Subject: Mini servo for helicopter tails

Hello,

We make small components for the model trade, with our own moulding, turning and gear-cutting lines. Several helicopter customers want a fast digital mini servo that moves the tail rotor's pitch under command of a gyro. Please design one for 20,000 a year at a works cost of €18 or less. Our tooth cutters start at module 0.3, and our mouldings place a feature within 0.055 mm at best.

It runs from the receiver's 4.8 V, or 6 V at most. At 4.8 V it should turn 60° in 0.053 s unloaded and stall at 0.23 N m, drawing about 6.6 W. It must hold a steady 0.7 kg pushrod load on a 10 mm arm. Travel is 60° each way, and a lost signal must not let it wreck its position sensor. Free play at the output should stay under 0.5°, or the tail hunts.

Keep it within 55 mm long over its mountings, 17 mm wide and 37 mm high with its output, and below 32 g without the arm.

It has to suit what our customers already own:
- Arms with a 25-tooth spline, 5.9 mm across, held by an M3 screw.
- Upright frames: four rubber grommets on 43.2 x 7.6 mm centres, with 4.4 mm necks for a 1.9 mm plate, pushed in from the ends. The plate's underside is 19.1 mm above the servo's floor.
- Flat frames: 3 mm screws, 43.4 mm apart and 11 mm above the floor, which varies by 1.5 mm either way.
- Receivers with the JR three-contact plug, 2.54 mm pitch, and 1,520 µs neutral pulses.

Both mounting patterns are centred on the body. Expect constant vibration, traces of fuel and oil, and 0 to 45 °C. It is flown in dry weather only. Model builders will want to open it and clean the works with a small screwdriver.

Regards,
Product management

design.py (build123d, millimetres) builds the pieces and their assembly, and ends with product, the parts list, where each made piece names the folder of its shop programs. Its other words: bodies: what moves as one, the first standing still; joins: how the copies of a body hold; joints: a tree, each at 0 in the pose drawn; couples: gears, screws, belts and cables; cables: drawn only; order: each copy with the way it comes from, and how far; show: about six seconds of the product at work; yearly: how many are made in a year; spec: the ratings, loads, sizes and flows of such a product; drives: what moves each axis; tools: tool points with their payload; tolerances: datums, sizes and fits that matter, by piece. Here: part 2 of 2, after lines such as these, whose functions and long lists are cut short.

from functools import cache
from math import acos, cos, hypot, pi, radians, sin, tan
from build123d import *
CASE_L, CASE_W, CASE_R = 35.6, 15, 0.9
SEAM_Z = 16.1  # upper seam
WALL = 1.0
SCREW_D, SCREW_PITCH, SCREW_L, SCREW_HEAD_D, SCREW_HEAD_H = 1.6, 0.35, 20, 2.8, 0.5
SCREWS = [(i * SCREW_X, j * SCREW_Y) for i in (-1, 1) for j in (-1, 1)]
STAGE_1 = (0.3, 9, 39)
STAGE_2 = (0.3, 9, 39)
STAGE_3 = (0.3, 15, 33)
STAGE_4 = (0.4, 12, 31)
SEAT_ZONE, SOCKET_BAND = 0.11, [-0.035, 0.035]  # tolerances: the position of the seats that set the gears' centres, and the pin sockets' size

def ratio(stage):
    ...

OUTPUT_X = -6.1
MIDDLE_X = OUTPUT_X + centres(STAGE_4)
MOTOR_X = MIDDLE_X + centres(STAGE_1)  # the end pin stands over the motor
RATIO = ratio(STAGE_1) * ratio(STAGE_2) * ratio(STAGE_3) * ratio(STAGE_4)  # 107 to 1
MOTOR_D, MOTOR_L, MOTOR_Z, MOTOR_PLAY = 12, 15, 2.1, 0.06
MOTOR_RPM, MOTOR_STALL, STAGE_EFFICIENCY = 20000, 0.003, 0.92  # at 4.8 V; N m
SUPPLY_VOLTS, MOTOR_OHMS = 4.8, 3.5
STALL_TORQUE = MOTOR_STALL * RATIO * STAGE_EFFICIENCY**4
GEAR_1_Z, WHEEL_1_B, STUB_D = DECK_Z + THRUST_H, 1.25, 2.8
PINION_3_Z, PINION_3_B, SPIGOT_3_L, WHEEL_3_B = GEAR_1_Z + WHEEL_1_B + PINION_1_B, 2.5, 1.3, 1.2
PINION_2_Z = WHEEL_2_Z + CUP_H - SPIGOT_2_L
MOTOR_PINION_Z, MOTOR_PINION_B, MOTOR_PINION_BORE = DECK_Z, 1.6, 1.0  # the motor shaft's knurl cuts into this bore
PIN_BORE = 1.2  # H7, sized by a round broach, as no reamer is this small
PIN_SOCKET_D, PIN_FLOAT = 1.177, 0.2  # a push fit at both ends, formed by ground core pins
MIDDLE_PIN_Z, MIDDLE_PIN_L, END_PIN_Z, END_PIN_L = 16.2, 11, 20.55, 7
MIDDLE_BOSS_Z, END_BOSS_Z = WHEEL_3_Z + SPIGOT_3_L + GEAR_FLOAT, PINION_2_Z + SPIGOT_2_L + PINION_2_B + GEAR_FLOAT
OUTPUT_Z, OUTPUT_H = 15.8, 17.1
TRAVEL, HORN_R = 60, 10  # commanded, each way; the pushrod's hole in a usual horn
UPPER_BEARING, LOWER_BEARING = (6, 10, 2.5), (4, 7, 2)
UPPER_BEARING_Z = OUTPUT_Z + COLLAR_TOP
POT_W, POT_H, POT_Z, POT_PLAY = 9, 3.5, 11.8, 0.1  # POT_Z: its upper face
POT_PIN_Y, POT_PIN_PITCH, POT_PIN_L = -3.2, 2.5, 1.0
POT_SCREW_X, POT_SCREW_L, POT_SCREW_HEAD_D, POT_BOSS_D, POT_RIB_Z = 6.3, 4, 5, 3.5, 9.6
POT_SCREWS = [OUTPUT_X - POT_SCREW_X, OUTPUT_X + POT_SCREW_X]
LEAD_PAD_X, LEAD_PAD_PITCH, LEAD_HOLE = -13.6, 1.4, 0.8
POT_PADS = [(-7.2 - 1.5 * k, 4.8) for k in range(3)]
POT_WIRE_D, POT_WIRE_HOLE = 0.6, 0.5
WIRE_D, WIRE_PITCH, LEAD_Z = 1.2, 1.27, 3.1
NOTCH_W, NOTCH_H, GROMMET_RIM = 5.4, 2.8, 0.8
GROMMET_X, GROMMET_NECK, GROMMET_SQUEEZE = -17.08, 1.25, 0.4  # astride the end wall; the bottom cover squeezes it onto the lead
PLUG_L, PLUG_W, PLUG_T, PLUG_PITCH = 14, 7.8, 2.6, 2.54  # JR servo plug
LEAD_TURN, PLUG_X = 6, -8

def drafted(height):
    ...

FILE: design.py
# ---------------------------------------------------------------- product
def lead_wire(k):
    """Wire k (-1, 0, 1) of the flat lead: from its pad through the grommet, and behind the case to the plug."""
    y, turn_x = k * WIRE_PITCH, -CASE_L / 2 - 2
    return [["case", [LEAD_PAD_X, k * LEAD_PAD_PITCH, MOTOR_Z + WIRE_D / 2], [-1, 0, 0.3]],
            ["case", [GROMMET_X + GROMMET_NECK / 2 + GROMMET_RIM, y, LEAD_Z], [-1, 0, 0]],
            ["case", [turn_x, y, LEAD_Z], [-1, 0, 0]],
            ["case", [turn_x - LEAD_TURN + y, LEAD_TURN, (LEAD_Z + PLUG_T / 2) / 2], [0, 1, -0.1]],
            ["case", [turn_x, 2 * LEAD_TURN - y, PLUG_T / 2], [1, 0, 0]],
            ["case", [0, 2 * LEAD_TURN - y, PLUG_T / 2], [1, 0, 0]],
            ["case", [LEAD_TURN + y, 3 * LEAD_TURN, PLUG_T / 2], [0, 1, 0]],
            ["case", [0, 4 * LEAD_TURN + y, PLUG_T / 2], [-1, 0, 0]],
            ["case", [PLUG_X, 4 * LEAD_TURN + k * PLUG_PITCH, PLUG_T / 2], [-1, 0, 0]]]


def pot_wire(k):
    """From terminal k (0, 1, 2) of the potentiometer to its pad. The three loops lie one above another, each long enough for
    the board and its motor to go straight in and out with the wire soldered on."""
    x, foot = OUTPUT_X + (k - 1) * POT_PIN_PITCH, POT_Z - POT_H - POT_PIN_L
    (pad_x, pad_y), loop_x, loop_z, bend = POT_PADS[k], 3.1, 4.1 + 0.65 * k, 2
    return [["case", [x, POT_PIN_Y, foot], [0, 0, -1]],
            ["case", [x + foot - loop_z, POT_PIN_Y, loop_z], [1, 0, 0]],
            ["case", [loop_x - bend, POT_PIN_Y, loop_z], [1, 0, 0]],
            ["case", [loop_x, POT_PIN_Y + bend, loop_z], [0, 1, 0]],
            ["case", [loop_x, pad_y - bend, loop_z], [0, 1, 0]],
            ["case", [loop_x - bend, pad_y, loop_z], [-1, 0, 0]],
            ["case", [pad_x + loop_z - MOTOR_Z, pad_y, loop_z], [-1, 0, 0]],
            ["case", [pad_x, pad_y, MOTOR_Z], [0, 0, -1]]]


def forming_screw(name, length, grams):
    return {"bought": name, "finish": "blackened steel", "material": "steel", "grams": grams,
            "threads": [{"male": True, "d": SCREW_D, "pitch": -SCREW_PITCH, "from": [0, 0, 0], "to": [0, 0, -length]}]}


def hinge(name, x, z):
    return {"name": name, "type": "hinge", "on": "case", "moves": name, "at": [x, 0, z], "axis": [0, 0, 1]}


def gear_seats(*seats):
    """Tolerances of a case section's seats (x, z, diameter). Every mesh has a gear on the middle pin: its socket comes first, as the datum."""
    return {"datums": [[0, (CASE_W - WALL) / 2, SEAM_Z], *[[x, d / 2, z] for x, z, d in seats[:2]]],
            "features": [{"at": [x, 0, z], "d": d, "position": SEAT_ZONE, "size": SOCKET_BAND if d == PIN_SOCKET_D else "JS11"}
                         for x, z, d in seats]}


def put(copies, way, travel):
    return {"put": copies, "from": way, "travel": travel}


UP, DOWN = [0, 0, 1], [0, 0, -1]
CASE_PLASTIC = {"material": "PA6-GF30", "finish": "#1e2428 plastic"}
GEAR_STEEL = {"material": "alloy steel 42CrMo4", "finish": "steel"}  # wheels as sold, 30 HRC; pinions hardened to 50
PIN_STEEL = {"material": "bearing steel 100Cr6", "finish": "steel"}
GEAR_BRASS = {"material": "brass C360", "finish": "brass"}
ACETAL = {"material": "acetal (POM)", "finish": "white plastic"}
MOTOR = {"bought": "coreless DC motor 12 x 15 with plastic brush cap and knurled shaft end, 4.8 V, 20000 rpm, stall 3 mNm at 1.4 A", "material": "steel", "finish": "steel"}
POT = {"bought": "rotary potentiometer 9 mm, 5 kohm linear, 220 deg"}
MR106 = {"bought": "ball bearing MR106 6 x 10 x 2.5", "material": "bearing steel 100Cr6", "finish": "steel"}
MR74 = {"bought": "ball bearing MR74 4 x 7 x 2", "material": "bearing steel 100Cr6", "finish": "steel"}

product = {
    "name": "Digital mini servo",
    "yearly": 20000,
    "pieces": {
        "Middle case": {"folder": "middle_case", **CASE_PLASTIC},
        "Gear cover": {"folder": "gear_cover", **CASE_PLASTIC},
        "Bottom cover": {"folder": "bottom_cover", **CASE_PLASTIC},
        "Label": {"folder": "label", "material": "PET", "finish": "#d9b876 plastic"},
        "Output gear": {"folder": "output_gear", "material": "stainless steel 420", "finish": "stainless steel"},
        "Stop pin": {"folder": "stop_pin", "material": "bolt steel 23MnB4", "finish": "steel"},
        "Third pinion": {"folder": "third_pinion", **GEAR_STEEL},
        "Third wheel": {"folder": "third_wheel", **GEAR_STEEL},
        "Second pinion": {"folder": "second_pinion", **GEAR_STEEL},
        "Second wheel": {"folder": "second_wheel", **GEAR_STEEL},
        "First pinion": {"folder": "first_pinion", **GEAR_STEEL},
        "First wheel": {"folder": "first_wheel", **ACETAL},
        "Motor pinion": {"folder": "motor_pinion", **GEAR_BRASS},
        "Coupler": {"folder": "coupler", **ACETAL},
        "Board": {"folder": "board", "material": "FR4", "finish": "green plastic"},
        "Insulating pad": {"folder": "insulating_pad", "material": "foam", "finish": "dark grey foam"},
        "Grommet": {"folder": "grommet", "material": "rubber NBR", "finish": "black rubber"},
        "Motor": {**MOTOR, "grams": 7.8},
        "Motor brush cap": {**MOTOR, "material": "plastic", "finish": "black plastic", "grams": 0.08},
        "Motor shaft": {**MOTOR, "grams": 0.1},
        "Potentiometer": {**POT, "material": "plastic", "finish": "black plastic", "grams": 0.6},
        "Potentiometer shaft": {**POT, "material": "brass", "finish": "brass", "grams": 0.15},
        "Upper bearing inner ring": {**MR106, "grams": 0.2},
        "Upper bearing outer ring": {**MR106, "grams": 0.35},
        "Lower bearing inner ring": {**MR74, "grams": 0.08},
        "Lower bearing outer ring": {**MR74, "grams": 0.15},
        "Middle pin": {"bought": f"hardened and ground pin {PIN_BORE} e5 x {MIDDLE_PIN_L}", **PIN_STEEL, "grams": 0.1},
        "End pin": {"bought": f"hardened and ground pin {PIN_BORE} e5 x {END_PIN_L}", **PIN_STEEL, "grams": 0.06},
        "Case screw": forming_screw("thread-forming pan head screw 1.6 x 20, JCIS 10-70", SCREW_L, 0.3),
        "Potentiometer screw": forming_screw("thread-forming washer head screw 1.6 x 4", POT_SCREW_L, 0.1),
        "Plug": {"bought": "JR servo plug, 3 contacts at 2.54 mm, 3 A", "material": "plastic", "finish": "black plastic", "grams": 0.5},
    },
    "tolerances": {
        "Middle case": gear_seats((MIDDLE_X, MIDDLE_PIN_Z + PIN_BORE, PIN_SOCKET_D),
                                  (OUTPUT_X, OUTPUT_Z + LOWER_BEARING[2] / 2, LOWER_BEARING[1]),
                                  (MOTOR_X, END_PIN_Z + PIN_BORE / 2, PIN_SOCKET_D),
                                  (MOTOR_X, MOTOR_Z + MOTOR_L / 2, MOTOR_D + MOTOR_PLAY + drafted(MOTOR_L))),
        "Gear cover": gear_seats((MIDDLE_X, MIDDLE_BOSS_Z + PIN_BORE, PIN_SOCKET_D),
                                 (OUTPUT_X, UPPER_BEARING_Z + UPPER_BEARING[2] / 2, UPPER_BEARING[1]),
                                 (MOTOR_X, END_BOSS_Z + PIN_BORE, PIN_SOCKET_D)),
    },
    "bodies": {
        "case": ["Middle case-1"],
        "output": ["Output gear-1", "Stop pin-1", "Upper bearing inner ring-1", "Lower bearing inner ring-1", "Coupler-1", "Potentiometer shaft-1"],
        "third gear": ["Third pinion-1", "Third wheel-1"],
        "second gear": ["Second pinion-1", "Second wheel-1"],
        "first gear": ["First pinion-1", "First wheel-1"],
        "rotor": ["Motor shaft-1", "Motor pinion-1"],
    },
    "joins": [
        ["Motor-1", "Middle case-1", "glue"],
        ["Board-1", "Motor-1", "solder"],
        ["Insulating pad-1", "Bottom cover-1", "glue"],
        ["Label-1", "Gear cover-1", "glue"],
        ["Stop pin-1", "Output gear-1", "press"],
        ["Upper bearing inner ring-1", "Output gear-1", "press"],
        ["Lower bearing inner ring-1", "Output gear-1", "press"],
        ["Coupler-1", "Output gear-1", "press"],
        ["Coupler-1", "Potentiometer shaft-1", "press"],  # two sprung jaws on a flat, pushed on by hand
        ["Third pinion-1", "Third wheel-1", "press"],
        ["Second pinion-1", "Second wheel-1", "press"],
        ["First pinion-1", "First wheel-1", "press"],
        ["Motor pinion-1", "Motor shaft-1", "press"],
    ],
    "joints": [
        {**hinge("output", OUTPUT_X, UPPER_BEARING_Z), "range": [-TRAVEL, TRAVEL]},  # the stop pin meets its lugs 20 degrees further on
        hinge("third gear", MIDDLE_X, PINION_3_Z),
        hinge("second gear", MOTOR_X, PINION_2_Z),
        hinge("first gear", MIDDLE_X, GEAR_1_Z),
        hinge("rotor", MOTOR_X, MOTOR_PINION_Z),
    ],
    "couples": [
        {"follows": "third gear", "drive": "output", "ratio": -ratio(STAGE_4), "between": ["Third pinion-1", "Output gear-1"]},
        {"follows": "second gear", "drive": "third gear", "ratio": -ratio(STAGE_3), "between": ["Second pinion-1", "Third wheel-1"]},
        {"follows": "first gear", "drive": "second gear", "ratio": -ratio(STAGE_2), "between": ["First pinion-1", "Second wheel-1"]},
        {"follows": "rotor", "drive": "first gear", "ratio": -ratio(STAGE_1), "between": ["Motor pinion-1", "First wheel-1"]},
    ],
    # 0.23 N m at stall, a third of that for good; 60 degrees in 0.053 s
    "drives": [{"joint": "output", "by": ["Motor-1", "Motor shaft-1"], "rated": round(STALL_TORQUE / 3, 3),
                "peak": round(STALL_TORQUE, 2), "speed": round(MOTOR_RPM * 6 / RATIO), "brake": False}],
    # The payload is a pushrod's steady push, 0.07 N m on the user's horn, which is not drawn
    "tools": [{"on": "Output gear-1", "at": [OUTPUT_X, -HORN_R, OUTPUT_Z + OUTPUT_H], "payload_kg": 0.7}],
    # Supply rails:
    #   +5V   4.8 to 6 V from the receiver, 1.7 A at stall: plug, red and brown wires, pads J1, H-bridge Q1 to Q4, regulator U2
    #   +3V3  regulator U2, 10 mA: controller U1 and potentiometer
    # Motor:          H-bridge Q1 to Q4, by its two terminals soldered into the board at M1. It drives either way, coasts, or brakes
    #                 with both lower transistors on; no state of its two inputs shorts the supply. Transistors and tracks bear
    #                 the 3.4 A that a reversal from full speed draws at 6 V for some milliseconds.
    # Potentiometer:  the controller's analogue input, by three wires to pads RV1
    # Command pulse:  the controller's interrupt input, by the orange wire and R1
    # It has no holding brake, fan, fuse or stop button: without supply it has no torque.
    # The controller limits the travel, and knows a stall by a wiper that stands still under full drive: after a second it cuts
    # the motor back to 1.2 W. Its program is left out
    "cables": [
        *[{"d": WIRE_D, "finish": f"{colour} plastic", "through": lead_wire(k)} for k, colour in ((-1, "brown"), (0, "red"), (1, "orange"))],
        *[{"d": POT_WIRE_D, "finish": f"{colour} plastic", "through": pot_wire(k)} for k, colour in enumerate(("red", "yellow", "blue"))],
    ],
    "order": [
        {"put": ["Middle case-1"]},
        # the gears go in one by one, while the case is empty below the deck
        {"group": "output", "steps": [{"put": ["Output gear-1"]}, put(["Stop pin-1"], DOWN, 8),
                                      put(["Lower bearing inner ring-1", "Lower bearing outer ring-1"], DOWN, 4),
                                      put(["Coupler-1"], DOWN, 4)]},
        put(["@output"], UP, 11),
        {"group": "first gear", "steps": [{"put": ["First wheel-1"]}, put(["First pinion-1"], UP, 3)]},
        put(["@first gear"], [0, -1, 0], 16),
        put(["Middle pin-1", "End pin-1"], UP, 18),
        {"group": "second gear", "steps": [{"put": ["Second wheel-1"]}, put(["Second pinion-1"], UP, 4)]},
        put(["@second gear"], UP, 14),
        {"group": "third gear", "steps": [{"put": ["Third pinion-1"]}, put(["Third wheel-1"], UP, 4)]},
        put(["@third gear"], UP, 13),
        put(["Upper bearing inner ring-1", "Upper bearing outer ring-1"], UP, 9),  # a post from below backs the output up
        put(["Gear cover-1"], UP, 19),
        # the rest goes in from below; the output stands at neutral, and the potentiometer's shaft is centred to match
        put(["Potentiometer-1", "Potentiometer shaft-1"], DOWN, 15),
        put([f"Potentiometer screw-{n}" for n in range(1, len(POT_SCREWS) + 1)], DOWN, 13),
        # the motor is soldered to the board first, which then clocks it as it is glued into its pocket
        {"group": "drive", "steps": [{"put": ["Motor-1", "Motor shaft-1", "Motor brush cap-1"]},
                                     put(["Motor pinion-1"], UP, 3), put(["Board-1"], DOWN, 5)]},
        put(["@drive"], DOWN, 21),
        put(["Grommet-1"], DOWN, 6),
        {"group": "bottom", "steps": [{"put": ["Bottom cover-1"]}, put(["Insulating pad-1"], UP, 3)]},
        put(["@bottom"], DOWN, 4),
        put([f"Case screw-{n}" for n in range(1, len(SCREWS) + 1)], DOWN, 23),
        put(["Label-1"], UP, 6),
        put(["Plug-1"], UP, 5),  # it comes crimped on the lead, which is threaded through the grommet and soldered with the board
    ],
    "show": [
        {"move": {"output": TRAVEL}, "seconds": 1.2},
        {"move": {"output": -TRAVEL}, "seconds": 2},
        {"move": {"output": TRAVEL / 2}, "seconds": 1},
        {"move": {"output": -TRAVEL / 4}, "seconds": 0.8},
        {"move": {"output": 0}, "seconds": 1},
    ],
    "spec": {"grams": 28, "volts": SUPPLY_VOLTS, "watts": round(SUPPLY_VOLTS**2 / MOTOR_OHMS, 1),
             "loads": [{"joint": "output", "newton_metres": round(STALL_TORQUE, 2)},
                       {"on": "Output gear-1", "newtons": round(1000 * STALL_TORQUE / HORN_R), "way": [1, 0, 0],
                        "at": [OUTPUT_X, 0, OUTPUT_Z + OUTPUT_H]}]},
}
